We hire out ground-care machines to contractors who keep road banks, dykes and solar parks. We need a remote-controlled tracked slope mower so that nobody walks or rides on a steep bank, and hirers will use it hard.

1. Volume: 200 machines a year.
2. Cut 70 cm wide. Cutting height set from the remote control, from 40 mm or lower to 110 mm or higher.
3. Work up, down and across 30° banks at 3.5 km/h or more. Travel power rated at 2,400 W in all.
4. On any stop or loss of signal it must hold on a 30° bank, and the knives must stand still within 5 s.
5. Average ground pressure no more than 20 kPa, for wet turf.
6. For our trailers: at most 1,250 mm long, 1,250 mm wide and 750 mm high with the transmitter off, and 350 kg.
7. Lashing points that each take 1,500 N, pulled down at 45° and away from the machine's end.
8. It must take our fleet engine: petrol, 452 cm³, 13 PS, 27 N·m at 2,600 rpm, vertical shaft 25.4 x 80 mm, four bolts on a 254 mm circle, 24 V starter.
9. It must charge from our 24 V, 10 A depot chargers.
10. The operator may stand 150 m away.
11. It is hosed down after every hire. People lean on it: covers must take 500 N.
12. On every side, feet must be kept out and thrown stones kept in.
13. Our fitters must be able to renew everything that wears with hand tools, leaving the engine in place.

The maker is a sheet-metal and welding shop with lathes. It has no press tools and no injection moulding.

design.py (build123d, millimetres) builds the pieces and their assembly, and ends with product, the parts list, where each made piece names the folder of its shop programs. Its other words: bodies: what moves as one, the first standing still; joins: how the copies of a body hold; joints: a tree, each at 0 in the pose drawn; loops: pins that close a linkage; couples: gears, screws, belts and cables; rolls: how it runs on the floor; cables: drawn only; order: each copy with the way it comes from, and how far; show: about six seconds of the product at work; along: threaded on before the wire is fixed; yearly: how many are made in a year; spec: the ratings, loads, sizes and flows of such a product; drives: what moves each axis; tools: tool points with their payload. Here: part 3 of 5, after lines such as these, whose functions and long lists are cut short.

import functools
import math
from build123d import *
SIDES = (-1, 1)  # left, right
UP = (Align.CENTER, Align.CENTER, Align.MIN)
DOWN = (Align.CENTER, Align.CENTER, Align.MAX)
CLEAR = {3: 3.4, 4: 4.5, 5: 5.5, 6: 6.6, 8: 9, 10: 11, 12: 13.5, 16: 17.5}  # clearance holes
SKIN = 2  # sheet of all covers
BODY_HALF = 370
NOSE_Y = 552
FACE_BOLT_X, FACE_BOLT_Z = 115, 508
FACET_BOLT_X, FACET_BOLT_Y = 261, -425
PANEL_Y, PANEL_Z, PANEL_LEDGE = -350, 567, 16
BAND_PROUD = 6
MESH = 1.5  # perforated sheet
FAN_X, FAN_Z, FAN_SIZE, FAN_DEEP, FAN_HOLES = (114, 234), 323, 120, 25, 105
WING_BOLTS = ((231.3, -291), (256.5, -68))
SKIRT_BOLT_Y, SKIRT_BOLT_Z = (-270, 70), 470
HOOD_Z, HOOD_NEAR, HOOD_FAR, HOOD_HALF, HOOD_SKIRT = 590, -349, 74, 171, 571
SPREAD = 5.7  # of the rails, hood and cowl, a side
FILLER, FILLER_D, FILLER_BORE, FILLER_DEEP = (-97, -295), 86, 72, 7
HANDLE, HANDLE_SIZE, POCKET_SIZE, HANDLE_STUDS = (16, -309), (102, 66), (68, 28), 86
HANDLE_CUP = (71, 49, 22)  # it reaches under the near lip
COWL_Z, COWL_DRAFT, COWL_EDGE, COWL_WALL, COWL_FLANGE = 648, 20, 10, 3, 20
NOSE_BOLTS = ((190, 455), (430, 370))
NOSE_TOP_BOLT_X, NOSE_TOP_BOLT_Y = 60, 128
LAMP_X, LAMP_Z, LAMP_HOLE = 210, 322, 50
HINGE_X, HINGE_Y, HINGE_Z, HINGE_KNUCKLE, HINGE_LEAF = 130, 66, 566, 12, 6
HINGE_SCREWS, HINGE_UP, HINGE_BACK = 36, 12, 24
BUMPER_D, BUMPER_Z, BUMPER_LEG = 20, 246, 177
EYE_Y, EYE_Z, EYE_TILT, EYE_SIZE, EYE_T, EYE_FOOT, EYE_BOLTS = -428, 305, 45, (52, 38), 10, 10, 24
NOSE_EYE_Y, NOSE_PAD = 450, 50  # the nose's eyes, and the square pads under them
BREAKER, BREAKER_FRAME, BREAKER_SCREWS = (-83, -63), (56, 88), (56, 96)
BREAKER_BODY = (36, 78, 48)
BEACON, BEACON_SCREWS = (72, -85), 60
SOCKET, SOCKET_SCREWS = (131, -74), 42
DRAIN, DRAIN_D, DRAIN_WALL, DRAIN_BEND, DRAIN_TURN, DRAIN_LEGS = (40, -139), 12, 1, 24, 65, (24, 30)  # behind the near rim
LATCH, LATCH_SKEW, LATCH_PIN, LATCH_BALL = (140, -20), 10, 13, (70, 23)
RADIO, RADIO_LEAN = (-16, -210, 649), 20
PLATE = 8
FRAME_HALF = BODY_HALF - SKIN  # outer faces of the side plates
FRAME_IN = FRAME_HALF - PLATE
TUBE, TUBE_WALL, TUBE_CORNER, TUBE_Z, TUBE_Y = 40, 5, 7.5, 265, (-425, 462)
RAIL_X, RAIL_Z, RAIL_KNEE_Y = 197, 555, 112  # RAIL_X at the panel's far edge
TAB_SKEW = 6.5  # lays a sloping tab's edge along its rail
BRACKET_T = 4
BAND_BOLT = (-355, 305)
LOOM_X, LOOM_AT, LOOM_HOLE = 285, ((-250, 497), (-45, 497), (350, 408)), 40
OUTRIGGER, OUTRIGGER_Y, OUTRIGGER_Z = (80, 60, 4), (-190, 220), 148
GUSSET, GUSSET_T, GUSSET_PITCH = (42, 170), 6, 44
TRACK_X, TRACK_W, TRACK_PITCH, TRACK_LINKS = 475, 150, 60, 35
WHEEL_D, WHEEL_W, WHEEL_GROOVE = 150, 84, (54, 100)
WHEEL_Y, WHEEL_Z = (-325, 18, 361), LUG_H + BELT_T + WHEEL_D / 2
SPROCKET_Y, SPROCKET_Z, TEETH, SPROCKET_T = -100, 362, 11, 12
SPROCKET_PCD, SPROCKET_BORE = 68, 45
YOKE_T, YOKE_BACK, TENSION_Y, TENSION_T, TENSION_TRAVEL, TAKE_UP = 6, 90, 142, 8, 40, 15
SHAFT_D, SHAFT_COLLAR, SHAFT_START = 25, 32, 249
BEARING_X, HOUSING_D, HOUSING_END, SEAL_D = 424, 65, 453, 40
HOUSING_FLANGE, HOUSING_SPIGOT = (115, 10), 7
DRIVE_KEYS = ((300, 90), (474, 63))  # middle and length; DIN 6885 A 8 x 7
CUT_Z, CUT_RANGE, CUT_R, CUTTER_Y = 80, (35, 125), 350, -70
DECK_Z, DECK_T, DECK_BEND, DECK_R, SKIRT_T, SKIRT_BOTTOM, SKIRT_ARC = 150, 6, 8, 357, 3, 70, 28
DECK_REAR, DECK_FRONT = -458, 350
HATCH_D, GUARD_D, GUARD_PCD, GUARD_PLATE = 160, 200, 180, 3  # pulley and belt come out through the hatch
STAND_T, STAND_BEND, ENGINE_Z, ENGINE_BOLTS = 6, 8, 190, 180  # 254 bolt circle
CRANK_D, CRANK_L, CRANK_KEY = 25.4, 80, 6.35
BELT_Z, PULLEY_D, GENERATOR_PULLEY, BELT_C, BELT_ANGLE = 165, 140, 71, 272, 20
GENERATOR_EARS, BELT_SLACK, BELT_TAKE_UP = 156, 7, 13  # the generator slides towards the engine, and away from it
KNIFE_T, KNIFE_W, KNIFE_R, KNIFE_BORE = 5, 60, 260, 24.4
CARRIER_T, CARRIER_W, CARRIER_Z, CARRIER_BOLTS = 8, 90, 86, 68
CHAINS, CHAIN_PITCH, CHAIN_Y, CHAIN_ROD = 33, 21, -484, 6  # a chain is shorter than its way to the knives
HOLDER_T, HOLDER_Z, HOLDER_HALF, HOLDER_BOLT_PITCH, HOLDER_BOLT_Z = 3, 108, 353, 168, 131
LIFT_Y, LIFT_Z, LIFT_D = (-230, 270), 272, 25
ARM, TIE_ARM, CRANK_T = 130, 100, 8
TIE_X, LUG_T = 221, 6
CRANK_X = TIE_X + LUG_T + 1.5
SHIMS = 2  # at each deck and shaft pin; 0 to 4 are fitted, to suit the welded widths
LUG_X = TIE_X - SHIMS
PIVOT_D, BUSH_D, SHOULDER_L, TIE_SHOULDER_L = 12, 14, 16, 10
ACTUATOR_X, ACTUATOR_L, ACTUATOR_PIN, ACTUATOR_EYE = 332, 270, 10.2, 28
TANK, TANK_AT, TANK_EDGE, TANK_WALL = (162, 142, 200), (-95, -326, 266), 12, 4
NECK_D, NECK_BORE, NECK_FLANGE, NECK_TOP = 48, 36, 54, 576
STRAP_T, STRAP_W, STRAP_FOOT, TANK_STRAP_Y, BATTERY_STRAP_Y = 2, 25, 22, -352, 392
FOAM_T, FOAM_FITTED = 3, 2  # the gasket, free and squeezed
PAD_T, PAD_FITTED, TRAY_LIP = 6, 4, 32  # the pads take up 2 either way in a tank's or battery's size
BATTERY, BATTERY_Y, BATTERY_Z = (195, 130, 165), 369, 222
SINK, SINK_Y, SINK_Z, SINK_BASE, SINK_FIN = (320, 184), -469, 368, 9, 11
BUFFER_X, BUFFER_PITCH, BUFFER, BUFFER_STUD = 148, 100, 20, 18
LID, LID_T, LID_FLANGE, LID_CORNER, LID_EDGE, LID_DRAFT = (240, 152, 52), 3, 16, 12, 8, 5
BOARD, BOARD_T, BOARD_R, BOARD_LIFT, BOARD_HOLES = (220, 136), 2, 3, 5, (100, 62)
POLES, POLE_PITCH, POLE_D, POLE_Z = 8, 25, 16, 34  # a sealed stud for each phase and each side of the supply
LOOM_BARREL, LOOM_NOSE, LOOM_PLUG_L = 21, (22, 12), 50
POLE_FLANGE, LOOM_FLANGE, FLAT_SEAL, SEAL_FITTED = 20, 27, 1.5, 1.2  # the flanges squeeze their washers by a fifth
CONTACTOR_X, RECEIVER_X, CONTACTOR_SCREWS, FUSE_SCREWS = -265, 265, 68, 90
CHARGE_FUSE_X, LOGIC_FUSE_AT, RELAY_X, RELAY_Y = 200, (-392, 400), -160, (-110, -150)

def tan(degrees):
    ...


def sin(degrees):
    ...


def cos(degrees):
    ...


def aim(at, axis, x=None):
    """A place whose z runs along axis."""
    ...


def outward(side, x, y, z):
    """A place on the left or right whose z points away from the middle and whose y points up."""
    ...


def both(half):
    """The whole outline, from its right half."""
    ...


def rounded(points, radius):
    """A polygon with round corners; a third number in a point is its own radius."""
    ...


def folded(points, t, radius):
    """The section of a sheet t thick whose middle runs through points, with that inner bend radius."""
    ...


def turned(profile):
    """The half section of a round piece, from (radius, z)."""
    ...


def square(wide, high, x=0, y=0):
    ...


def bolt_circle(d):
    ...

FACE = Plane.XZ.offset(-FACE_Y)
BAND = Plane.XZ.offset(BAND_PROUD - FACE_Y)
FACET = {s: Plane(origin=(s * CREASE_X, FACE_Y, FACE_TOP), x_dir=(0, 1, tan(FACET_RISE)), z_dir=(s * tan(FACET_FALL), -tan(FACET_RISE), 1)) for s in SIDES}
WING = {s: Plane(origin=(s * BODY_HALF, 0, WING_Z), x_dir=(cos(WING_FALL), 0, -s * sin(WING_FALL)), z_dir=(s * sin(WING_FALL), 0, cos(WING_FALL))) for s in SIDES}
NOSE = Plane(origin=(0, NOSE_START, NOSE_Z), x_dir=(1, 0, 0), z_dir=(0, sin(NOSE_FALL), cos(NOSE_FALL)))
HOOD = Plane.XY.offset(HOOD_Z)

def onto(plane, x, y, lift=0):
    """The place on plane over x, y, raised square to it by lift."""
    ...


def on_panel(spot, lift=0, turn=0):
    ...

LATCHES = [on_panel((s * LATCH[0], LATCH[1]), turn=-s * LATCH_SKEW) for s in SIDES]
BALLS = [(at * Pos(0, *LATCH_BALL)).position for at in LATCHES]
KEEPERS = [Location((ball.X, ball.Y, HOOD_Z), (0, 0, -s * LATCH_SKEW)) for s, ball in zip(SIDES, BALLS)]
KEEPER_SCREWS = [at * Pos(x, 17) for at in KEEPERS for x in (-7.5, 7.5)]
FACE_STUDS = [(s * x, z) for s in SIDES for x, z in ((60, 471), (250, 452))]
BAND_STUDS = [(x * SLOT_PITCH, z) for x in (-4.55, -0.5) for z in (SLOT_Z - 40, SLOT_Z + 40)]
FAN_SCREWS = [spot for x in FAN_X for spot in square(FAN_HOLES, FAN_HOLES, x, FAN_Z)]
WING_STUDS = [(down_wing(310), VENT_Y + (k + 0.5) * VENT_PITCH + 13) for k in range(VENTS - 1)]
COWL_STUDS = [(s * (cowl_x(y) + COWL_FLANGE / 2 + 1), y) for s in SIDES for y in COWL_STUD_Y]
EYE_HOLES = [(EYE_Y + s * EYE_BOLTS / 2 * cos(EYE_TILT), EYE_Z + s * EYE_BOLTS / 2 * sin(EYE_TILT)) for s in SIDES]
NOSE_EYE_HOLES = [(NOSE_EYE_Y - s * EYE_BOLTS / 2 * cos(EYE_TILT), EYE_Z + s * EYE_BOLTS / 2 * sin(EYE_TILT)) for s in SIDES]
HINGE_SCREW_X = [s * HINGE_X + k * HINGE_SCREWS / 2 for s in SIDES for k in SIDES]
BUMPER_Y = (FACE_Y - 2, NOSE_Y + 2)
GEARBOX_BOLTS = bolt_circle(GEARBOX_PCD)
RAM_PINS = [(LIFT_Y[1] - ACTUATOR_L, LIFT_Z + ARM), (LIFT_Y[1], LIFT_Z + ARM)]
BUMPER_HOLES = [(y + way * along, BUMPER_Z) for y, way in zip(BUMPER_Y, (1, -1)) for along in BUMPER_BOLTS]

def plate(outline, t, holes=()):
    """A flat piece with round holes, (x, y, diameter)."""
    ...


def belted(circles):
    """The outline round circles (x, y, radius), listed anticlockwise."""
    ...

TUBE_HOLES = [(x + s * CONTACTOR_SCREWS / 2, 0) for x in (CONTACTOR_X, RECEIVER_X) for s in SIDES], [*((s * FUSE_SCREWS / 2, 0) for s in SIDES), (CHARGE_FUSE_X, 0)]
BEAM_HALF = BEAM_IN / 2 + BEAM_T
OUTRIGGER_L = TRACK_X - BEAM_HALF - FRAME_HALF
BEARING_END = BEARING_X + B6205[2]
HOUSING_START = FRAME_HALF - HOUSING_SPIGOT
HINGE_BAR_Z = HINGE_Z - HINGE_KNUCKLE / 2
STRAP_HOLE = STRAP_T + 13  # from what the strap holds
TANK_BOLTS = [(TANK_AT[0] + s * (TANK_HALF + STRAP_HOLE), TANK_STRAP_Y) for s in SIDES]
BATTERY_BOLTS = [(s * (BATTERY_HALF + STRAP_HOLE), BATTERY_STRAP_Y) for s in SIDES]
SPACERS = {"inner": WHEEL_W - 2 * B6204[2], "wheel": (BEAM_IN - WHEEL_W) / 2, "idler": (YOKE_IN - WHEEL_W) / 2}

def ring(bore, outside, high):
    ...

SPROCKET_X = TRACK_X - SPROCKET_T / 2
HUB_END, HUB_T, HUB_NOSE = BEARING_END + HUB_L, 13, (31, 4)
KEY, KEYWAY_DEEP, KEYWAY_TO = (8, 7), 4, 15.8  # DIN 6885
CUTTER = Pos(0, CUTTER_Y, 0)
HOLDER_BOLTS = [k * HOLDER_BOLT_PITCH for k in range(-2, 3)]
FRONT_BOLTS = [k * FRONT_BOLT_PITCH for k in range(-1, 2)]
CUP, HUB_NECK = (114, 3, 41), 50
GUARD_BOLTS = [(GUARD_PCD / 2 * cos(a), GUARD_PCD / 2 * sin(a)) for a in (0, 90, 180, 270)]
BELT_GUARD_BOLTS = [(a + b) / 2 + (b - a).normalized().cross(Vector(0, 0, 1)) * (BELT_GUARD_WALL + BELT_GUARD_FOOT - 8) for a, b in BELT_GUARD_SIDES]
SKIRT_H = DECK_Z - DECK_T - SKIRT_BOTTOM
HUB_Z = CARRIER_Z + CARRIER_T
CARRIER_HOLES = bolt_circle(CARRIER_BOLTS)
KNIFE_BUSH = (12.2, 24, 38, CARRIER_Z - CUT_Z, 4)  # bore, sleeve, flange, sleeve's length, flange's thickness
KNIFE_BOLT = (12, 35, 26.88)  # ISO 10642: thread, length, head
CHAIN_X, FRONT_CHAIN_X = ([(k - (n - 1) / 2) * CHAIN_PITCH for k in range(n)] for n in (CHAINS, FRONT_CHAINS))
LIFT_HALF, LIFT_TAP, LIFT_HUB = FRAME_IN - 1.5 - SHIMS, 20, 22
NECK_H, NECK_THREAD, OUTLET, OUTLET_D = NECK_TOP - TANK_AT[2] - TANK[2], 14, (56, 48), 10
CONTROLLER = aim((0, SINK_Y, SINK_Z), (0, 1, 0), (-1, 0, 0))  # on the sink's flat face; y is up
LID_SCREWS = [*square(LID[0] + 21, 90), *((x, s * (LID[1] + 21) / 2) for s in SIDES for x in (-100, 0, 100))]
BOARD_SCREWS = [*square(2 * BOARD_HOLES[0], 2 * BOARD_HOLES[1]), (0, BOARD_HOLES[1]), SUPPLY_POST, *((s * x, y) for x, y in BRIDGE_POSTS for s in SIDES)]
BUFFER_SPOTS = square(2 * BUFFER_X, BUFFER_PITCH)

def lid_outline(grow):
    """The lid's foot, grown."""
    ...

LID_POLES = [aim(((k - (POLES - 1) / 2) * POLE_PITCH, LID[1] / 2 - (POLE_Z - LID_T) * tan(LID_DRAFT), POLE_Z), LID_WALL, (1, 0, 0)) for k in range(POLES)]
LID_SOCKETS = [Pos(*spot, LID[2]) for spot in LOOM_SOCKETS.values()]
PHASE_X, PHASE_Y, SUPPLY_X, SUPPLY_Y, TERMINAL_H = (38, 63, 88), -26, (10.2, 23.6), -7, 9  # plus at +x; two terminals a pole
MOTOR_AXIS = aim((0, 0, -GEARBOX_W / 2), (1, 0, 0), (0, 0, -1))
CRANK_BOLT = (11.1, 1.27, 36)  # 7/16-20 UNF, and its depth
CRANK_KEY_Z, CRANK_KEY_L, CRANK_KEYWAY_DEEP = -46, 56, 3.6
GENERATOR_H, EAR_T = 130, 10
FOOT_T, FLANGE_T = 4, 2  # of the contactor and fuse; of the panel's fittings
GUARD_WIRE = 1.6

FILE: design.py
def make_fan_guard():
    with BuildPart() as guard:
        with BuildSketch():
            with PolarLocations(0, 2, 45, 180):
                Rectangle(FAN_HOLES * math.sqrt(2), 2 * GUARD_WIRE)
            with GridLocations(FAN_HOLES, FAN_HOLES, 2, 2):
                Circle(CLEAR[4] / 2 + GUARD_WIRE + 0.5)
                Circle(CLEAR[4] / 2, mode=Mode.SUBTRACT)
        extrude(amount=GUARD_WIRE)
        with BuildSketch(Plane.XZ):
            with Locations(*((FAN_SIZE / 2 - 3 - 7 * k, 1.25 * GUARD_WIRE) for k in range(7))):
                RegularPolygon(GUARD_WIRE / 2, 8, rotation=22.5)
        revolve(axis=Axis.Z)
    return guard.part


def make_buffer():
    with BuildPart() as buffer:
        Cylinder(BUFFER / 2, BUFFER, align=UP)
        with Locations((0, 0, BUFFER / 2)):
            Cylinder(6 / 2, BUFFER + 2 * BUFFER_STUD)
    return buffer.part


def make_loom_grommet():
    """z = 0 is the bracket's face."""
    r, bore, t = LOOM_HOLE / 2, 32 / 2, BRACKET_T
    with BuildPart() as rubber:
        revolve(turned([(bore, 2), (r + 2, 2, 1), (r + 2, 0), (r, 0), (r, -t), (r + 1.2, -t), (r - 0.5, -t - 2), (bore, -t - 2)]), Axis.Z)
    return rubber.part


def make_lid_gasket():
    """Drawn free; z = 0 is its sticky face."""
    with BuildPart() as gasket:
        with BuildSketch():
            add(lid_outline(4))
            add(lid_outline(-2), mode=Mode.SUBTRACT)
        extrude(amount=-FOAM_T)
    return gasket.part


def foam_pad(long):
    """Drawn free; z = 0 is its sticky face."""
    with BuildPart() as pad:
        Box(long, STRAP_W, PAD_T, align=DOWN)
    return pad.part


def make_tank_pad():
    return foam_pad(TANK[0] - 2 * TANK_EDGE)


def make_battery_pad():
    return foam_pad(2 * BATTERY[0] - 10)


def make_gap_pad():
    """Drawn free; the board squeezes it by 1."""
    with BuildPart() as pad:
        Box(70, 12, BOARD_LIFT + 1, align=UP)
    return pad.part


def panel_body(head, high, edge, d, deep):
    """A round fitting whose head lies on z = 0 and whose threaded barrel goes through the sheet."""
    with BuildPart() as fitting:
        Cylinder(head / 2, high, align=UP)
        fillet(fitting.edges().group_by(Axis.Z)[-1], edge)
        Cylinder(d / 2, deep, align=DOWN)
    return fitting.part


def make_head_lamp():
    return panel_body(LAMP_HOLE + 12, 8, 4, LAMP_HOLE, 30)


def make_antenna():
    with BuildPart() as antenna:
        revolve(turned([(0, -16), (6, -16), (6, 0), (21, 0), (21, 11, 2), (14, 16, 6), (0, 16.5)]), Axis.Z)
    return antenna.part


def make_reset_button():
    with BuildPart() as button:
        add(panel_body(18, 2, 1, 16, 26))
        with Locations((0, 0, 1.5)):
            add(ring(12, 12.6, 1), mode=Mode.SUBTRACT)
    return button.part


def make_stop_body():
    with BuildPart() as body:
        with Locations((0, 0, SKIN)):
            add(panel_body(29.5, 9, 1.2, 22, 44))
    return body.part


def make_stop_head():
    with BuildPart() as head:
        revolve(turned([(0, 11), (9, 11), (9, 17), (19, 17, 1.5), (19, 28, 4), (10, 29), (10, 28.4), (0, 28.4)]), Axis.Z)
    return head.part


def make_stop_collar():
    with BuildPart() as collar:
        revolve(turned([(11.2, 0), (27, 0, 3), (34, 24, 1), (31, 24, 1), (25, SKIN, 1), (11.2, SKIN)]), Axis.Z)
    return collar.part


def make_breaker():
    """Two poles; its shoulders bear on the panel's underside."""
    with BuildPart() as breaker:
        with Locations((0, 0, -SKIN)):
            Box(BREAKER_BODY[0], 45, SKIN + 6, align=UP)
            Box(*BREAKER_BODY, align=DOWN)
        chamfer(breaker.edges().group_by(Axis.Z)[0], 1.5)
    return breaker.part


def make_breaker_lever():
    with BuildPart() as lever:
        with Locations((0, -6, 6)):
            with GridLocations(18, 0, 2, 1):
                Box(11, 12, 5, align=UP)
        with Locations((0, -2, 11)):
            Box(33, 9, 4, align=UP)
    return lever.part


def make_breaker_window():
    """Frame, hinge and clear lid."""
    w, h = BREAKER_FRAME
    with BuildPart() as window:
        with BuildSketch():
            RectangleRounded(w, h, 7)
            with Locations(*square(*BREAKER_SCREWS)):
                Circle(4.5)
            with GridLocations(BREAKER_SCREWS[0] - 4, BREAKER_SCREWS[1] - 6, 2, 2):
                Circle(5)
        extrude(amount=2)
        with BuildSketch(Plane.XY.offset(2)):
            RectangleRounded(w - 4, h - 6, 7)
        extrude(amount=18, taper=12)
        fillet(window.edges().group_by(Axis.Z)[-1], 3)
        with Locations((0, h / 2 - 2, 6)):
            Cylinder(3.5, 24, rotation=(0, 90, 0))
        with BuildSketch(Plane.XY.offset(2)):
            RectangleRounded(w - 8, h - 14, 5)
        extrude(amount=16, taper=12, mode=Mode.SUBTRACT)
        Box(37, 46, 6, mode=Mode.SUBTRACT)
        with Locations(*square(*BREAKER_SCREWS)):
            Hole(CLEAR[4] / 2)
    return window.part


def make_breaker_knob():
    with BuildPart() as knob:
        with Locations((0, -31, 20)):
            Cylinder(7, 7, align=UP)
            with PolarLocations(7.6, 10):
                Cylinder(1.2, 7, align=UP, mode=Mode.SUBTRACT)
    return knob.part


CAGE_R, CAGE_H, CAGE_WIRE = 40, 52, 1.5


def make_beacon_lens():
    with BuildPart() as lens:
        revolve(turned([(0, 5), (34, 5), (33, 26, 12), (20, 43, 16), (0, 45)]), Axis.Z)
        with Locations((0, 0, 5)):
            with PolarLocations(34.2, 24):
                Cylinder(1.4, 26, align=UP, mode=Mode.SUBTRACT)
    return lens.part


def make_beacon_cage():
    """Hoops on six ribs, on the base with its three studs."""
    hoops = [(CAGE_R - 1, 13), (CAGE_R - 1, 22), (CAGE_R - 1, 31), (35, 39), (27, 46), (18, 50), (9, CAGE_H)]
    w = CAGE_WIRE / 2
    rib = [(CAGE_R - 1, 4), *hoops[2:]]
    with BuildPart() as cage:
        with BuildSketch(Plane.XZ):
            with Locations(*hoops):
                RegularPolygon(w, 8, rotation=22.5)
        revolve(axis=Axis.Z)
        with BuildSketch(*(Plane.XZ.rotated((0, 0, 60 * k + 30)) for k in range(6))):
            add(folded(rib, CAGE_WIRE - 0.5, 2))
        extrude(amount=w - 0.2, both=True)
        Cylinder(CAGE_R + 1, 5, align=UP)
        with PolarLocations(BEACON_SCREWS / 2, 3, 90):
            Cylinder(4 / 2, 10, align=DOWN)
    return cage.part


def make_charging_socket():
    with BuildPart() as socket:
        add(plate(belted([(0, -SOCKET_SCREWS / 2, 5.5), (0, 0, 13), (0, SOCKET_SCREWS / 2, 5.5), (0, 0, 13)]), 2, [(0, s * SOCKET_SCREWS / 2, CLEAR[4]) for s in SIDES]))
        with BuildSketch(Plane.XY.offset(2)):
            RectangleRounded(23, 30, 7)
        extrude(amount=11)
        fillet(socket.edges().group_by(Axis.Z)[-1], 3)
        Cylinder(9.8, 24, align=DOWN)
    return socket.part


# ---------------------------------------------------------------- bought: fittings of the hood and tank
LATCH_W, LATCH_BALL_D = 22, 24


def make_latch_bracket():
    """About the foot of its pin; y points to the hood."""
    half = LATCH_W / 2 + 1.5
    with BuildPart() as bracket:
        add(plate(rounded([(-half - 2, -19), (half + 2, -19), (half + 2, 9), (-half - 2, 9)], 3), 2, [(s * 7.5, -13, CLEAR[4]) for s in SIDES]))
        for s in SIDES:
            with BuildSketch(Plane.YZ.offset(s * half)):
                add(rounded(both([(7, 1, 0), (6, LATCH_PIN + 6, 5)]), 0))
            extrude(amount=2 * s)
        with Locations(aim((0, 0, LATCH_PIN), (1, 0, 0))):
            Cylinder(2.5, 2 * half + 14)
            with Locations((0, 0, -half - 7), (0, 0, half + 7)):
                Cylinder(4, 1.5)
    return bracket.part


def make_latch_strap():
    """Rubber, with a ball and a T handle."""
    y, z = LATCH_BALL
    with BuildPart() as latch:
        with BuildSketch(Plane.YZ):
            add(folded([(0, LATCH_PIN), (24, 27.5), (45, 27.5)], 7, 6))
            with Locations((0, LATCH_PIN)):
                Circle(9.5)
            with Locations((43, 27)):
                Circle(9)
        extrude(amount=LATCH_W / 2, both=True)
        with Locations(aim((0, 43, z + 2), (0, 1, 0))):
            Cylinder(5.5, y - 15, align=UP)
        with Locations((0, y, z)):
            Sphere(LATCH_BALL_D / 2)
        with BuildSketch(Plane.XY.offset(z + 2)):
            with Locations((0, y + 27)):
                add(rounded([(-26, 0, 0), (26, 0, 0), (26, 3, 2), (0, 7, 20), (-26, 3, 2)], 0))
        revolve(axis=Axis((0, y + 27, z + 2), (1, 0, 0)))
        with Locations(aim((0, 0, LATCH_PIN), (1, 0, 0))):
            Hole(2.6)
    return latch.part


def make_latch_keeper():
    """Two claws that cup the ball."""
    z, r = BALLS[1].Z - HOOD_Z, LATCH_BALL_D / 2
    with BuildPart() as keeper:
        with Locations((0, 0, z)):
            Sphere(r + 2.5)
            with Locations((0, -5, 0)):
                Cylinder(r + 2.5, z - 1, align=DOWN)
        with Locations((0, -6, 0)):
            Box(4 * r, 18, z + 7, align=UP, mode=Mode.INTERSECT)
        with Locations((0, 0, z)):
            Sphere(r + 0.05, mode=Mode.SUBTRACT)
        Box(13, 4 * r, 4 * z, mode=Mode.SUBTRACT)
        add(plate(rounded([(-13, -14), (13, -14), (13, 23), (-13, 23)], 3), 2, [(s * 7.5, 17, CLEAR[4]) for s in SIDES]))
    return keeper.part


def make_pull_handle():
    """The fingers hook 18 under its near lip."""
    long, wide, deep = HANDLE_CUP
    with BuildPart() as handle:
        with BuildSketch():
            RectangleRounded(*HANDLE_SIZE, 4)
        extrude(amount=4)
        chamfer(handle.edges().group_by(Axis.Z)[-1], 3)
        with BuildSketch():
            RectangleRounded(long, wide, 4)
        extrude(amount=-deep)
        with BuildSketch(Plane.XY.offset(2)):
            RectangleRounded(long - 3, wide - 3, 3)
        extrude(amount=-deep - 0.5, mode=Mode.SUBTRACT)
        with BuildSketch(Plane.XY.offset(4)):
            with Locations((0, (wide - 3 - POCKET_SIZE[1]) / 2)):
                RectangleRounded(*POCKET_SIZE, 3)
        extrude(amount=-4, mode=Mode.SUBTRACT)
        with GridLocations(HANDLE_STUDS, 0, 2, 1):
            Cylinder(4 / 2, 10, align=DOWN)
    return handle.part


def hinge_leaf(moving):
    """About the pin, which runs along x."""
    r, t, half = HINGE_KNUCKLE / 2, HINGE_LEAF, HINGE_SCREWS / 2 + 9
    with BuildPart() as leaf:
        with Locations((0, r - t / 2, 0) if moving else (0, 0, t / 2 - r)):
            if moving:
                Box(2 * half, t, HINGE_UP + 6, align=UP)
            else:
                Box(2 * half, HINGE_BACK + 9, t, align=(Align.CENTER, Align.MAX, Align.CENTER))
        Cylinder(r + 0.3, 2 * half, rotation=(0, 90, 0), mode=Mode.SUBTRACT)
        spans = [(0, half - 0.4)] if moving else [(s * 0.75 * half, half / 2) for s in SIDES]
        for x, long in spans:
            with Locations((x, 0, 0)):
                Cylinder(r, long, rotation=(0, 90, 0))
                with Locations((0, r - t / 2, 4) if moving else (0, -4, t / 2 - r)):
                    Box(long, *((t, 8) if moving else (8, t)))
        Cylinder(3.05 if moving else 3, 2 * half, rotation=(0, 90, 0), mode=Mode.SUBTRACT if moving else Mode.ADD)
        with Locations(*(aim((s * HINGE_SCREWS / 2, r, HINGE_UP), (0, 1, 0)) if moving else Pos(s * HINGE_SCREWS / 2, -HINGE_BACK, t - r) for s in SIDES)):
            Hole(5 / 2 if moving else CLEAR[5] / 2, 2 * r)
    return leaf.part


def make_filler_neck():
    """Spin-welded onto the tank; z = 0 is its rim."""
    with BuildPart() as neck:
        revolve(turned([(NECK_BORE / 2, 0), (NECK_BORE / 2, -NECK_H), (NECK_FLANGE / 2, -NECK_H), (NECK_FLANGE / 2, 5 - NECK_H), (NECK_D / 2, 8 - NECK_H), (NECK_D / 2, 0)]), Axis.Z)
    return neck.part


def make_fuel_cap():
    """z = 0 is the neck's rim."""
    with BuildPart() as cap:
        revolve(turned([(NECK_D / 2, -NECK_THREAD), (30, -NECK_THREAD), (30, 6, 3), (20, 8), (20, 13, 1), (16, 13, 1), (15, 8), (0, 8), (0, 0), (NECK_D / 2, 0)]), Axis.Z)
        with PolarLocations(34, 6):
            Cylinder(7, 40, mode=Mode.SUBTRACT)
        with Locations((0, 0, 12)):
            Box(44, 14, 6, mode=Mode.SUBTRACT)
    return cap.part


def make_fuel_vent():
    with BuildPart() as vent_button:
        with Locations((0, 0, 8)):
            Cylinder(6, 8, align=UP)
        fillet(vent_button.edges().group_by(Axis.Z)[-1], 1.5)
    return vent_button.part


def make_fuel_pickup():
    """A dip tube in its rubber bush, with a hose barb."""
    with BuildPart() as pickup:
        Cylinder(8, 4, align=UP)
        Cylinder(3.5, 20, align=UP)
        Cylinder(OUTLET_D / 2, TANK_WALL, align=DOWN)
        with Locations((0, 0, -TANK_WALL)):
            Cone(OUTLET_D / 2 - 1, OUTLET_D / 2 + 0.8, 5, align=DOWN)  # snaps under the wall
        Cylinder(3.5, TANK[2] - 16, align=DOWN)
        Hole(2.5)
    return pickup.part


# ---------------------------------------------------------------- bought: transmitter; x across, y up, z toward the operator
RADIO_AT = aim(RADIO, (0, -cos(RADIO_LEAN), sin(RADIO_LEAN)), (1, 0, 0))
RADIO_FACE, RADIO_BACK, GUARD_T = -35, -100, 14
STICK, KNOB, TOGGLE, RADIO_STOP, DISPLAY, KEYS = (62, 116), (34, 77), (79, 77), (0, 54), (0, 131), (12, 99)


def standing(z):
    """The level plane at height z, as the transmitter sees it."""
    return Plane(RADIO_AT.inverse() * Pos(0, 0, z))


def make_radio_case():
    outline = both([(0, 20, 120), (58, 8, 20), (97, 34, 22), (105, 100, 200), (101, 155, 24), (48, 159, 3), (42, 167, 3)])
    with BuildPart() as case:
        with BuildSketch(Plane.XY.offset(RADIO_FACE)):
            add(rounded(outline, 0))
        extrude(amount=RADIO_BACK - RADIO_FACE)
        fillet(case.edges().group_by(Axis.Z)[0] + case.edges().group_by(Axis.Z)[-1], 2.5)
        with Locations(*(aim((s * 98, y, RADIO_FACE - 22), (s, 0, 0)) for s in SIDES for y in (70, 107, 134))):
            Cylinder(12, 15, align=UP)  # guarded side buttons
        split(bisect_by=standing(COWL_Z - COWL_WALL), keep=Keep.TOP)
    return case.part

def make_radio_face():
    with BuildPart() as face:
        with BuildSketch(Plane.XY.offset(RADIO_FACE)):
            add(rounded(both([(0, 33, 200), (91, 46, 18), (97, 100, 200), (94, 149, 20), (0, 155, 300)]), 0))
        extrude(amount=1)
        with BuildSketch(Plane.XY.offset(RADIO_FACE + 1)):
            with Locations(KNOB):
                for start in (-45, 135):
                    with PolarLocations(13, 9, start, 90, endpoint=True):
                        Rectangle(5, 0.7)  # the right knob's scale
        extrude(amount=-0.3, mode=Mode.SUBTRACT)
    return face.part


def make_radio_guard():
    outer = [(28, 28, 3), (58, 7, 5), (112, 4, 22), (128, 95, 200), (126, 168, 30), (0, 187, 300)]
    inner = [(0, 161, 300), (108, 155, 16), (109, 95, 200), (99, 44, 16)]
    with BuildPart() as guard:
        with BuildSketch():
            add(rounded(outer + [(-x, y, r) for x, y, r in reversed(outer[:-1])] + [(-x, y, r) for x, y, r in reversed(inner[1:])] + inner, 0))
        extrude(amount=-GUARD_T)
        fillet(guard.edges().group_by(Axis.Z)[-1], 2.8)
        with Locations(*((s * x, y, -GUARD_T + 1) for s in SIDES for x, y in ((38, 164), (72, 25)))):
            Box(13, 12, -RADIO_FACE - GUARD_T + 1, align=DOWN)  # posts
        with Locations(*((s * 73, y, 2) for s in SIDES for y in (16, 6))):
            Cylinder(6.5, 32, rotation=(0, 90, 0))  # strap clips
        split(bisect_by=standing(COWL_Z), keep=Keep.TOP)
    return guard.part


def make_radio_stick():
    steps = [(r, z) for k in range(4) for r, z in ((25 - 4.2 * k, 4 * k), (24 - 4.2 * k, 4 * k + 4))]
    with BuildPart() as stick:
        revolve(turned([(0, 0), *steps, (7, 16), (7, 20), (10.5, 22), (10.5, 31, 3), (5, 31), (5, 30), (0, 30)]), Axis.Z)
    return stick.part


def make_radio_knob():
    with BuildPart() as knob:
        Cone(9.5, 8, 13, align=UP)
        with PolarLocations(9.8, 12):
            Cylinder(1.2, 30, mode=Mode.SUBTRACT)
    return knob.part


def make_radio_toggle():
    with BuildPart() as toggle:
        add(hexagon(16, 2.5))
        revolve(turned([(0, 0), (5.5, 0), (5.5, 8), (2, 8), (3, 21, 2.5), (0, 21)]), Axis.Z)
    return toggle.part


def make_radio_stop():
    with BuildPart() as stop:
        revolve(turned([(0, 0), (9, 0), (9, 8), (15, 8, 1), (15, 18, 5), (0, 19)]), Axis.Z)
    return stop.part


def make_radio_display():
    return plate(RectangleRounded(40, 32, 1), 0.8)


def make_radio_key():
    return plate(Circle(3.7), 1.2)


STRAP_WAYS = {
    -1: [(-112, -168, 686), (-142, -168, 672), (-180, -148, 618), (-212, -132, 586), (-232, -142, 581), (-250, -158, 574)],
    1: [(84, -150, 680), (125, -140, 672), (172, -80, 618), (212, -28, 596), (240, -18, 584), (268, -12, 570)],
}


def radio_strap(side):
    with BuildPart() as webbing:
        way = Edge.make_spline([Vector(p) for p in STRAP_WAYS[side]])
        for k in range(13):
            along = way.tangent_at(k / 12)
            with BuildSketch(Plane(origin=way.position_at(k / 12), z_dir=along, x_dir=along.cross(Vector(0, -0.35 * (1 - k / 12), 1)))):
                Rectangle(20, 1.5)
        loft()
        with Locations(Location(Plane(origin=way.position_at(0.95), z_dir=along, x_dir=along.cross(Vector(0, 0, 1))))):
            Box(26, 4, 14)
    return webbing.part


def make_radio_strap_left():
    return radio_strap(-1)


def make_radio_strap_right():
    return radio_strap(1)


# ---------------------------------------------------------------- bought: fasteners
FLANGE_HEAD = {5: (8, 5.4, 11.8), 6: (10, 6.6, 14.2), 8: (13, 8.1, 18), 10: (15, 9.2, 22.3), 12: (16, 11.5, 26.6)}  # DIN 6921: flats, height, flange
FLANGE_NUT = {4: (7, 4.7, 10), 5: (8, 5, 11.8), 6: (10, 6, 14.2)}  # DIN 6923
WELD_NUT = {5: (9, 4), 6: (10, 5), 8: (14, 6.5)}  # DIN 929: flats, height
LOCK_NUT = {8: (13, 6.8, 9.2), 10: (16, 8.4, 11.4), 12: (18, 10.8, 14.4)}  # ISO 7040: flats, hexagon, height
BUTTON_HEAD = {3: (5.7, 1.65, 2), 4: (7.6, 2.2, 2.5), 5: (9.5, 2.75, 3), 6: (10.5, 3.3, 4)}  # ISO 7380: diameter, height, key
PIVOT_TAIL, RAM_TAIL = 16, 13  # ISO 7379: threads of the 12 and 10 shoulder screws
BOLTS = {  # flange bolts: thread and length
    "Axle bolt": (10, 20), "Hub bolt": (10, 20), "Sprocket bolt": (10, 25), "Gearbox bolt": (8, 35), "Engine bolt": (10, 25), "Generator bolt": (8, 25), "Carrier bolt": (10, 20),
    "Crank bolt": (CRANK_BOLT[0], 57), "Holder bolt": (6, 10), "Guard bolt": (6, 10), "Belt guard bolt": (6, 10), "Strap bolt": (6, 12), "Foot bolt": (5, 10), "Relay bolt": (5, 10),
    "Band bolt": (8, 16), "Eye bolt": (6, 25), "Bumper bolt": (6, 30), "Face bolt": (8, 16), "Facet bolt": (8, 10), "Side cover bolt": (8, 10), "Nose bolt": (8, 10), "Nose top bolt": (8, 16),
}
SCREWS = {"Board screw": (3, 12), "Lid screw": (4, 12), "Fan screw": (4, 35), "Bar screw": (5, 16), "Hood screw": (5, 8), "Keeper screw": (4, 10), "Panel screw": (4, 10)}  # button heads
WELD_NUTS = {"Face nut": 8, "Apron nut": 8, "Stand nut": 8, "Tray nut": 6, "Bar nut": 5}
PANEL_NUTS = {"Lamp nut": (LAMP_HOLE, 1.5, 58, 5), "Stop nut": (22, 1, 25, 3), "Antenna nut": (12, 1, 14, 2), "Button nut": (16, 1, 19, 2.5), "Bush nut": (POLE_D, 1.5, 19, 4), "Barrel nut": (LOOM_BARREL, 1, 25, 4)}  # thread, pitch, flats, height


def hexagon(flats, high, bore=0):
    with BuildPart() as prism:
        with BuildSketch():
            RegularPolygon(flats / 2, 6, major_radius=False)
            if bore:
                Circle(bore / 2, mode=Mode.SUBTRACT)
        extrude(amount=high)
    return prism.part


def panel_nut(d, pitch, flats, high):
    return hexagon(flats, high, d)


def weld_nut(d):
    return hexagon(*WELD_NUT[d], d)


def flanged(flats, high, wide):
    with BuildPart() as head:
        add(hexagon(flats, high))
        Cone(0.475 * flats + high * tan(60), 0.475 * flats, high, align=UP, mode=Mode.INTERSECT)
        revolve(turned([(0, 0), (wide / 2, 0), (wide / 2, 1), (0.48 * flats, 1 + 0.22 * (wide - flats)), (0, 1 + 0.22 * (wide - flats))]), Axis.Z)
    return head.part


@functools.cache
def flange_bolt(d, long):
    with BuildPart() as bolt:
        add(flanged(*FLANGE_HEAD[round(d + 0.4)]))
        Cylinder(d / 2, long, align=DOWN)
    return bolt.part


@functools.cache
def flange_nut(d):
    with BuildPart() as nut:
        add(flanged(*FLANGE_NUT[d]))
        Hole(d / 2)
    return nut.part


@functools.cache
def lock_nut(d):
    flats, body, high = LOCK_NUT[d]
    with BuildPart() as nut:
        add(hexagon(flats, body))
        Cylinder(0.46 * flats, high, align=UP)
        Hole(d / 2)
    return nut.part


@functools.cache
def button_screw(d, long):
    head, high, socket = BUTTON_HEAD[d]
    with BuildPart() as screw:
        revolve(turned([(0, -long), (d / 2, -long), (d / 2, 0), (head / 2, 0), (head / 2, 0.2 * high), (0.3 * head, high, high), (0, high)]), Axis.Z)
        with Locations((0, 0, 0.35 * high)):
            add(hexagon(socket, high), mode=Mode.SUBTRACT)
    return screw.part


@functools.cache
def shoulder_screw(d, long, thread, tail, low_head=0):
    """The shoulder ends on z = 0."""
    head, high, socket = 1.5 * d + (d == 10), low_head or 2 + d / 2, 1 + d / 4
    with BuildPart() as screw:
        revolve(turned([(0, -tail), (thread / 2, -tail), (thread / 2, 0), (d / 2 - 0.02, 0), (d / 2 - 0.02, long), (head / 2, long), (head / 2, long + high, 0.8), (0, long + high)]), Axis.Z)
        with Locations((0, 0, long + high - socket)):
            add(hexagon(d / 2, socket), mode=Mode.SUBTRACT)
    return screw.part


def make_knife_bolt():
    """z = 0 is the top of its head."""
    d, long, head = KNIFE_BOLT
    with BuildPart() as screw:
        revolve(turned([(0, -long), (d / 2, -long), (d / 2, (d - head) / 2), (head / 2, 0), (0, 0)]), Axis.Z)
        with Locations((0, 0, -4.3)):
            add(hexagon(8, 5), mode=Mode.SUBTRACT)
    return screw.part


TENSION_L, NUT_16, THIN_16 = 160, 14.8, 8


def make_tension_screw():
    with BuildPart() as screw:
        add(hexagon(24, 10))
        Cylinder(16 / 2, TENSION_L, align=DOWN)
    return screw.part


def make_pivot_bush():
    with BuildPart() as bush:
        revolve(turned([(PIVOT_D / 2, -CRANK_T), (BUSH_D / 2 + 0.03, -CRANK_T), (BUSH_D / 2 + 0.03, 0), (10, 0), (10, 1), (PIVOT_D / 2, 1)]), Axis.Z)  # oversize for an H7 seat
    return bush.part


def make_weld_stud():
    with BuildPart() as stud:
        Cylinder(6.5 / 2, 1, align=UP)
        Cylinder(5 / 2, 10, align=UP)
    return stud.part


# ---------------------------------------------------------------- where each copy stands
X, Y, Z = Vector(1, 0, 0), Vector(0, 1, 0), Vector(0, 0, 1)
HERE, OVER = [Location()], Rot(180, 0, 0)


def upright(side, x, y=0, z=0, t=0):
    """For a plate t thick, drawn in the product's y and z, whose inner face is x from the middle."""
    return aim((x if side > 0 else -x - t, y, z), X, Y)


def pairs(x, spots):
    return [outward(s, x, y, z) for s in SIDES for y, z in spots]


def stacked(places, *lifts):
    return [at * Pos(0, 0, lift) for at in places for lift in lifts]


def beneath(places, deep):
    """The same places on the far side of what is deep thick, turned over."""
    return [at * Pos(0, 0, -deep) * OVER for at in places]


def on_plane(plane, spots, lift=0):
    return [Location(plane) * Pos(x, y, lift) for x, y in spots]


DRIVES = [aim((s * FRAME_IN, SPROCKET_Y, SPROCKET_Z), s * X, -Y) for s in SIDES]
MOTORS = [at * MOTOR_AXIS for at in DRIVES]
SPROCKETS = [aim((s * SPROCKET_X, SPROCKET_Y, SPROCKET_Z), s * X, Z) for s in SIDES]
WHEELS = pairs(TRACK_X, [(y, WHEEL_Z) for y in WHEEL_Y])
WHEEL_SIDES = [side for at in WHEELS for side in (at, at * OVER)]  # the outer first
IDLERS, ROAD_WHEELS = (3, 6), (1, 2, 4, 5)
TENSIONERS = [aim((s * TRACK_X, TENSION_Y, WHEEL_Z), Y, X) for s in SIDES]
ENGINE = CUTTER * Pos(0, 0, ENGINE_Z)
GENERATOR = ENGINE * Rot(0, 0, BELT_ANGLE) * Pos(0, -BELT_C)
KNIVES = [CUTTER * Rot(0, 0, a) * Pos(KNIFE_R, 0, CUT_Z) for a in (0, 180)]
ROD_Z, FRONT_CHAIN_Y = HOLDER_Z + HOLDER_T + CHAIN_ROD / 2, DECK_REAR + DECK_FRONT - CHAIN_Y
SHAFT_PINS = [(y, LIFT_Z) for y in LIFT_Y]
DECK_PINS = [(y - ARM, LIFT_Z) for y in LIFT_Y]
TIE_PINS = [(y, LIFT_Z + TIE_ARM) for y in LIFT_Y]
RAMS = [aim((s * ACTUATOR_X, *RAM_PINS[0]), Y, -Z) for s in SIDES]
RAM_PIN_X = ACTUATOR_X - ACTUATOR_EYE / 2 - 1
HINGES = [Pos(s * HINGE_X, HINGE_Y, HINGE_Z) for s in SIDES]
LAMPS = [aim((s * LAMP_X, NOSE_Y, LAMP_Z), Y) for s in SIDES]
NECK_AT = Pos(*FILLER, NECK_TOP)
WING_SEATS = [onto(WING[s], s * x, y) * Rot(0, 0, 90 - s * (90 + TAB_SKEW)) for s in SIDES for x, y in WING_BOLTS]
FACET_SEATS = [onto(FACET[s], s * FACET_BOLT_X, FACET_BOLT_Y) * Rot(0, 0, s * 90) for s in SIDES]
FACE_SEATS = on_plane(FACE, [(s * FACE_BOLT_X, FACE_BOLT_Z) for s in SIDES])
NOSE_SEATS = [onto(NOSE, s * NOSE_TOP_BOLT_X, NOSE_TOP_BOLT_Y) for s in SIDES]
BAR_SEATS = [Pos(x, HINGE_Y - HINGE_BACK, HINGE_BAR_Z) for x in HINGE_SCREW_X]
EAR_SEATS = [GENERATOR * Pos(s * GENERATOR_EARS / 2, 0) for s in SIDES]
TRAY_SEATS = [*(Pos(x, y, TANK_AT[2]) for x, y in TANK_BOLTS), *(Pos(x, y, BATTERY_Z) for x, y in BATTERY_BOLTS)]
LOOM_EYES = [aim((s * LOOM_X, y + BRACKET_T / 2, z), -Y, s * X) for s in SIDES for y, z in LOOM_AT]
GUARD = CUTTER * Pos(0, 0, DECK_Z - DECK_T - GUARD_PLATE)
LID_AT = CONTROLLER * Pos(0, 0, FOAM_FITTED)
STUDS = {
    "End": beneath(on_plane(FACE, FACE_STUDS), SKIN),
    "Band": beneath(on_plane(BAND, BAND_STUDS), SKIN),
    "Vent": beneath([at for s in SIDES for at in on_plane(WING[s], [(s * x, y) for x, y in WING_STUDS])], SKIN),
    "Cowl": beneath(on_plane(HOOD, COWL_STUDS), SKIN),
    "Breaker": beneath([on_panel(BREAKER) * Pos(s * (BREAKER_BODY[0] / 2 + STRAP_HOLE), 0) for s in SIDES], SKIN),
}
on_drive = lambda x: stacked(DRIVES, x - FRAME_IN)
on_radio = lambda *spots: [RADIO_AT * Pos(x, y, RADIO_FACE + 1) for x, y in spots]
on_sink = lambda spots, lift: [CONTROLLER * Pos(x, y, lift) for x, y in spots]
mirrored = lambda spot: [(s * spot[0], spot[1]) for s in SIDES]
WASHER_T, HUB_WASHER_T, PAD_SPOTS = 2.5, 5, [(s * PHASE_X[1], PHASE_Y + 14 * row) for s in SIDES for row in SIDES]
AXLE_ENDS = stacked(WHEEL_SIDES, BEAM_HALF)
YOKE_BACKS = stacked(TENSIONERS, WHEEL_Y[2] - YOKE_BACK - TENSION_Y)
DRAINS = [on_panel((s * DRAIN[0], DRAIN[1])) for s in SIDES]
RELAYS = [Pos(RELAY_X, y, DECK_Z) for y in RELAY_Y]
LOGIC_FUSE = aim((-FRAME_IN, *LOGIC_FUSE_AT), X, -Z)
POLE_SEATS, SOCKET_SEATS = ([LID_AT * at for at in places] for places in (LID_POLES, LID_SOCKETS))
POWER_STUDS, SOCKETS = stacked(POLE_SEATS, SEAL_FITTED), stacked(SOCKET_SEATS, SEAL_FITTED)


def pads(x, y, z, size, strap_y):
    """Round what stands on x, y, z: under its strap's top and on its tray's two lips, then on the strap's two legs."""
    long, wide, high = size
    lips = [aim((x, y + s * (wide / 2 + PAD_FITTED), z + TRAY_LIP - STRAP_W / 2 - 2), s * Y, X) for s in SIDES]
    return [Pos(x, strap_y, z + high + PAD_FITTED), *lips], [aim((x + s * (long / 2 + PAD_FITTED), strap_y, z + high / 2), s * X, Z) for s in SIDES]


TANK_PADS, BATTERY_PADS = pads(*TANK_AT, TANK, TANK_STRAP_Y), pads(0, BATTERY_Y, BATTERY_Z, (2 * BATTERY[0], *BATTERY[1:]), BATTERY_STRAP_Y)

AT = {
    # frame
    "Side plate": [upright(s, FRAME_IN, t=PLATE) for s in SIDES],
    "Rear cross tube": [Pos(0, TUBE_Y[0], TUBE_Z)],
    "Front cross tube": [Pos(0, TUBE_Y[1], TUBE_Z)],
    "Rail": [Location((s * RAIL_X, PANEL_Y, 0), (0, 0, 90 - s * SPREAD)) for s in SIDES],
    "Outrigger": [Pos(s * (FRAME_HALF + OUTRIGGER_L / 2), y, OUTRIGGER_Z) for s in SIDES for y in OUTRIGGER_Y],
    "Gusset": [aim((s * FRAME_HALF, y + (k * GUSSET_PITCH + s * GUSSET_T) / 2, OUTRIGGER_Z + OUTRIGGER[1] / 2), -s * Y, s * X) for s in SIDES for y in OUTRIGGER_Y for k in SIDES],
    "Track beam": [Pos(s * TRACK_X, 0, 0) for s in SIDES],
    "Tension plate": beneath(TENSIONERS, -TENSION_T),
    "Band pad": [upright(s, FRAME_HALF, t=BAND_PROUD) for s in SIDES],
    "Nose pad": [upright(s, FRAME_HALF, t=SKIN + BAND_PROUD) for s in SIDES],
    "Rail tab": stacked(WING_SEATS, -SKIN - PLATE),
    "Facet tab": stacked(FACET_SEATS, -SKIN - PLATE),
    "Cover bracket left": HERE,
    "Cover bracket right": HERE,
    "Hinge bar": HERE,
    "Tank tray": HERE,
    "Battery tray": HERE,
    "Actuator bracket": [Location((s * ACTUATOR_X, *RAM_PINS[0]), (0, 90 - s * 90, 0)) for s in SIDES],
    "Loom bracket": LOOM_EYES,
    "Loom grommet": stacked(LOOM_EYES, BRACKET_T),
    "Face nut": beneath(FACE_SEATS, SKIN + BRACKET_T),
    "Apron nut": beneath(NOSE_SEATS, SKIN + BRACKET_T),
    "Bar nut": beneath(BAR_SEATS, BRACKET_T),
    "Tray nut": beneath(TRAY_SEATS, BRACKET_T),
    # running gear
    "Wheel": WHEELS,
    "Wheel bearing outer": stacked(WHEEL_SIDES, SPACERS["inner"] / 2),
    "Wheel bearing inner": stacked(WHEEL_SIDES, SPACERS["inner"] / 2),
    "Inner spacer": stacked(WHEELS, -SPACERS["inner"] / 2),
    "Wheel spacer": stacked([at for k in ROAD_WHEELS for at in WHEEL_SIDES[2 * k - 2 : 2 * k]], WHEEL_W / 2),
    "Idler spacer": stacked([at for k in IDLERS for at in WHEEL_SIDES[2 * k - 2 : 2 * k]], WHEEL_W / 2),
    "Wheel axle": [WHEELS[k - 1] for k in ROAD_WHEELS],
    "Idler axle": [WHEELS[k - 1] for k in IDLERS],
    "Axle washer": AXLE_ENDS,
    "Axle bolt": stacked(AXLE_ENDS, WASHER_T),
    "Yoke": [Pos(s * TRACK_X, WHEEL_Y[2], WHEEL_Z) for s in SIDES],
    "Yoke nut": stacked(YOKE_BACKS, -NUT_16),
    "Tension screw": stacked(YOKE_BACKS, YOKE_T),
    "Thrust nut": stacked(TENSIONERS, TENSION_T),
    "Jam nut": beneath(TENSIONERS, 0),
    "Track": [Pos(s * TRACK_X, 0, 0) for s in SIDES],
    # track drives
    "Gearbox housing": DRIVES,
    "Gearbox sleeve": DRIVES,
    "Motor housing": MOTORS,
    "Motor stator": MOTORS,
    "Motor rotor": MOTORS,
    "Motor brake": MOTORS,
    "Bearing housing": on_drive(HOUSING_START),
    "Gearbox bolt": [at * Pos(x, y, PLATE + HOUSING_FLANGE[1]) for at in DRIVES for x, y in GEARBOX_BOLTS],
    "Sprocket shaft": on_drive(SHAFT_START),
    "Gearbox key": [at * aim((SHAFT_D / 2 - KEYWAY_DEEP, 0, 0), X, Z) for at in on_drive(DRIVE_KEYS[0][0])],
    "Hub key": [at * aim((SHAFT_D / 2 - KEYWAY_DEEP, 0, 0), X, Z) for at in on_drive(DRIVE_KEYS[1][0])],
    "Shaft bearing inner": on_drive(BEARING_X),
    "Shaft bearing outer": on_drive(BEARING_X),
    "Circlip": on_drive(BEARING_END + 0.05),
    "Shaft seal": on_drive(HOUSING_END - 8),
    "Sprocket hub": on_drive(BEARING_END),
    "Hub washer": on_drive(HUB_END),
    "Hub bolt": on_drive(HUB_END + HUB_WASHER_T),
    "Sprocket": SPROCKETS,
    "Sprocket bolt": [at * Pos(x, y, SPROCKET_T) for at in SPROCKETS for x, y in bolt_circle(SPROCKET_PCD)],
    # deck, engine and cutter
    "Deck plate": [CUTTER],
    "Deck skirt": [CUTTER * Location((0, 0, SKIRT_BOTTOM + SKIRT_H / 2), (0, 90 - s * 90, 0)) for s in SIDES],
    "Guard plate": [GUARD],
    "Wrap guard": stacked([GUARD], -CUP[2]),
    "Guard bolt": [GUARD * Pos(x, y) * OVER for x, y in GUARD_BOLTS],
    "Engine stand": [ENGINE],
    "Generator stand": [GENERATOR],
    "Stand nut": beneath(EAR_SEATS, STAND_T),
    "Deck lug": [upright(s, LUG_X, *pin, LUG_T) for s in SIDES for pin in DECK_PINS],
    **{name: [ENGINE] for name in ("Engine block", "Engine shroud", "Air cleaner", "Silencer", "Starter", "Crankshaft")},
    "Engine bolt": beneath([ENGINE * Pos(x, y) for x, y in square(ENGINE_BOLTS, ENGINE_BOLTS)], STAND_T),
    "Crank key": [ENGINE * aim((CRANK_D / 2 - CRANK_KEYWAY_DEEP, 0, CRANK_KEY_Z), X, Z)],
    "Engine pulley": [CUTTER * Pos(0, 0, BELT_Z)],
    "V-belt": [CUTTER * Location((0, 0, BELT_Z), (0, 0, BELT_ANGLE))],
    "Generator housing": [GENERATOR],
    "Generator rotor": [GENERATOR],
    "Generator bolt": stacked(EAR_SEATS, EAR_T),
    "Belt guard": [CUTTER],
    "Belt guard bolt": [CUTTER * Pos(x, y, DECK_Z + SKIN) for x, y, _ in BELT_GUARD_BOLTS],
    "Start relay": RELAYS[:1],
    "Run relay": RELAYS[1:],
    "Relay bolt": stacked(RELAYS, FOOT_T),
    "Cutter hub": [CUTTER * Pos(0, 0, HUB_Z)],
    "Knife carrier": [CUTTER * Pos(0, 0, CARRIER_Z)],
    "Carrier bolt": [CUTTER * Pos(x, y, CARRIER_Z) * OVER for x, y in CARRIER_HOLES],
    "Crank bolt": [CUTTER * Pos(0, 0, CARRIER_Z) * OVER],
    "Knife": KNIVES,
    "Knife bush": KNIVES,
    "Knife bolt": beneath(KNIVES, KNIFE_BUSH[4]),
    "Knife nut": stacked(KNIVES, HUB_Z - CUT_Z),
    "Chain holder": HERE,
    "Front chain holder": [Location((0, DECK_REAR + DECK_FRONT, 0), (0, 0, 180))],
    "Chain rod": [aim((0, CHAIN_Y, ROD_Z), X)],
    "Front chain rod": [aim((0, FRONT_CHAIN_Y, ROD_Z), X)],
    "Chain": [Pos(x, y, ROD_Z + CHAIN_ROD / 2) for row, y in ((CHAIN_X, CHAIN_Y), (FRONT_CHAIN_X, FRONT_CHAIN_Y)) for x in row],
    "Holder bolt": [*(aim((x, DECK_REAR - HOLDER_T, HOLDER_BOLT_Z), -Y) for x in HOLDER_BOLTS), *(aim((x, DECK_FRONT + HOLDER_T, HOLDER_BOLT_Z), Y) for x in FRONT_BOLTS)],
    # lift
    "Cross shaft": [aim((0, *pin), X) for pin in SHAFT_PINS],
    "Bell crank": [upright(s, CRANK_X, *pin, CRANK_T) for s in SIDES for pin in SHAFT_PINS],
    "Lift lever": [upright(s, ACTUATOR_X - LUG_T / 2, *SHAFT_PINS[1], LUG_T) for s in SIDES],
    "Tie bar": [upright(s, TIE_X, sum(LIFT_Y) / 2, LIFT_Z + TIE_ARM, LUG_T) for s in SIDES],
    "Deck bush": beneath(pairs(CRANK_X, DECK_PINS), 0),
    "Tie bush": beneath(pairs(CRANK_X, TIE_PINS), 0),
    "Shaft bush": beneath(pairs(FRAME_IN, SHAFT_PINS), 0),
    "Deck pin": pairs(LUG_X + LUG_T, DECK_PINS),
    "Tie pin": pairs(TIE_X + LUG_T, TIE_PINS),
    "Shaft pin": pairs(LIFT_HALF, SHAFT_PINS),
    "Deck pin nut": beneath(pairs(LUG_X, DECK_PINS), 0),
    "Tie pin nut": beneath(pairs(TIE_X, TIE_PINS), 0),
    "Deck shim": stacked(pairs(LUG_X + LUG_T, DECK_PINS), *range(SHIMS)),
    "Shaft shim": stacked(pairs(LIFT_HALF, SHAFT_PINS), *range(SHIMS)),
    "Actuator housing": RAMS,
    "Actuator motor": RAMS,
    "Actuator rod": stacked(RAMS, ACTUATOR_L),
    "Actuator pin": pairs(RAM_PIN_X, RAM_PINS),
    "Actuator nut": beneath(pairs(RAM_PIN_X, RAM_PINS), 0),
    # tank, batteries and controller
    "Fuel tank": [Pos(*TANK_AT)],
    "Filler neck": [NECK_AT],
    "Fuel cap": [NECK_AT],
    "Fuel vent": [NECK_AT],
    "Fuel pickup": [Pos(*TANK_AT) * Pos(*OUTLET, TANK[2])],
    "Tank strap": [Pos(TANK_AT[0], TANK_STRAP_Y, TANK_AT[2])],
    "Tank pad": TANK_PADS[0],
    "Battery": [Pos(s * BATTERY[0] / 2, BATTERY_Y, BATTERY_Z) for s in SIDES],
    "Battery strap": [Pos(0, BATTERY_STRAP_Y, BATTERY_Z)],
    "Battery pad": BATTERY_PADS[0],
    "Leg pad": TANK_PADS[1] + BATTERY_PADS[1],
    "Strap bolt": stacked(TRAY_SEATS, STRAP_T),
    "Contactor": [Pos(CONTACTOR_X, TUBE_Y[0], TUBE_Z + TUBE / 2)],
    "Main fuse": [Pos(0, TUBE_Y[1], TUBE_Z + TUBE / 2)],
    "Receiver": [Pos(RECEIVER_X, TUBE_Y[0], TUBE_Z + TUBE / 2)],
    "Charge fuse": [Pos(CHARGE_FUSE_X, TUBE_Y[1], TUBE_Z + TUBE / 2)],
    "Logic fuse": [LOGIC_FUSE],
    "Foot bolt": stacked([*(Pos(x, y, TUBE_Z + TUBE / 2) for holes, y in zip(TUBE_HOLES, TUBE_Y) for x, _ in holes), LOGIC_FUSE], FOOT_T),
    "Heat sink": [CONTROLLER],
    "Gap pad": on_sink(PAD_SPOTS, 0),
    "Board spacer": on_sink(BOARD_SCREWS, 0),
    "Control board": on_sink([(0, 0)], BOARD_LIFT),
    "Board screw": on_sink(BOARD_SCREWS, BOARD_LIFT + BOARD_T),
    "Controller lid": [LID_AT],
    "Lid gasket": [LID_AT],
    "Power stud": POWER_STUDS,
    "Bush seal": POLE_SEATS,
    "Bush nut": beneath(POLE_SEATS, LID_T),
    "Loom socket": SOCKETS,
    "Barrel seal": SOCKET_SEATS,
    "Barrel nut": beneath(SOCKET_SEATS, LID_T),
    "Loom plug": SOCKETS,
    "Lid spacer": on_sink(LID_SCREWS, 0),
    "Lid screw": on_sink(LID_SCREWS, FOAM_FITTED + LID_T),
    "Buffer": on_sink(BUFFER_SPOTS, 0),
    "Sink nut": beneath(on_sink(BUFFER_SPOTS, 0), SINK_BASE),
    "Buffer nut": on_sink(BUFFER_SPOTS, BUFFER + BRACKET_T),
    # covers
    **{name: HERE for name in ("End cover top", "End cover wall", "Panel rim", "Panel", "Band", "Band bead", "Side cover left", "Side cover right", "Hood", "Cowl", "Nose top", "Nose wall")},
    "End grille": on_plane(FACE, [(0, 0)], -SKIN - MESH),
    "Band grille": on_plane(BAND, [(0, 0)], -SKIN - MESH),
    "Vent grille": [Location(WING[-1].offset(-SKIN)) * Rot(0, 180, 0), Location(WING[1].offset(-SKIN - MESH))],
    "Cowl grille": [Pos(0, 0, COWL_Z - COWL_WALL - MESH)],
    **{f"{name} stud": places for name, places in STUDS.items()},
    **{f"{name} nut": stacked(places, {"Cowl": COWL_WALL, "Breaker": STRAP_T}.get(name, MESH)) for name, places in STUDS.items()},
    "Fan": beneath(on_plane(BAND, [(x, FAN_Z) for x in FAN_X]), SKIN + MESH),
    "Fan guard": beneath(on_plane(BAND, [(x, FAN_Z) for x in FAN_X]), SKIN + MESH + FAN_DEEP),
    "Fan screw": on_plane(BAND, FAN_SCREWS),
    "Fan nut": beneath(on_plane(BAND, FAN_SCREWS), SKIN + MESH + FAN_DEEP + GUARD_WIRE),
    "Band bolt": pairs(BODY_HALF + BAND_PROUD, [BAND_BOLT]),
    "Tie-down eye": [aim((s * (BODY_HALF + BAND_PROUD), y, EYE_Z), (0, s * sin(a), -s * cos(a)), (0, cos(a), sin(a))) for y, a in ((EYE_Y, EYE_TILT), (NOSE_EYE_Y, 180 - EYE_TILT)) for s in SIDES],
    "Eye bolt": beneath(pairs(FRAME_IN, EYE_HOLES) + pairs(FRAME_IN, NOSE_EYE_HOLES), 0),
    "Bumper": [Location((0, y, BUMPER_Z), (0, 0, a)) for y, a in zip(BUMPER_Y, (0, 180))],
    "Bumper bolt": pairs(FRAME_HALF + BUMPER_D, BUMPER_HOLES),
    "Face bolt": FACE_SEATS,
    "Facet bolt": FACET_SEATS,
    "Side cover bolt": [*WING_SEATS, *pairs(BODY_HALF, [(y, SKIRT_BOLT_Z) for y in SKIRT_BOLT_Y])],
    "Nose bolt": pairs(BODY_HALF, NOSE_BOLTS),
    "Nose top bolt": NOSE_SEATS,
    "Head lamp": LAMPS,
    "Lamp nut": beneath(LAMPS, SKIN),
    "Filler ring": on_plane(HOOD, [FILLER]),
    "Pull handle": on_plane(HOOD, [HANDLE]),
    "Handle nut": beneath(on_plane(HOOD, [(HANDLE[0] + s * HANDLE_STUDS / 2, HANDLE[1]) for s in SIDES]), SKIN),
    "Fixed hinge leaf": HINGES,
    "Hood hinge leaf": HINGES,
    "Bar screw": stacked(BAR_SEATS, HINGE_LEAF),
    "Hood screw": [aim((x, HOOD_FAR, HINGE_Z + HINGE_UP), Y) for x in HINGE_SCREW_X],
    "Latch bracket": LATCHES,
    "Latch strap": LATCHES,
    "Latch keeper": KEEPERS,
    "Keeper screw": stacked(KEEPER_SCREWS, FLANGE_T),
    "Keeper nut": beneath(KEEPER_SCREWS, SKIN),
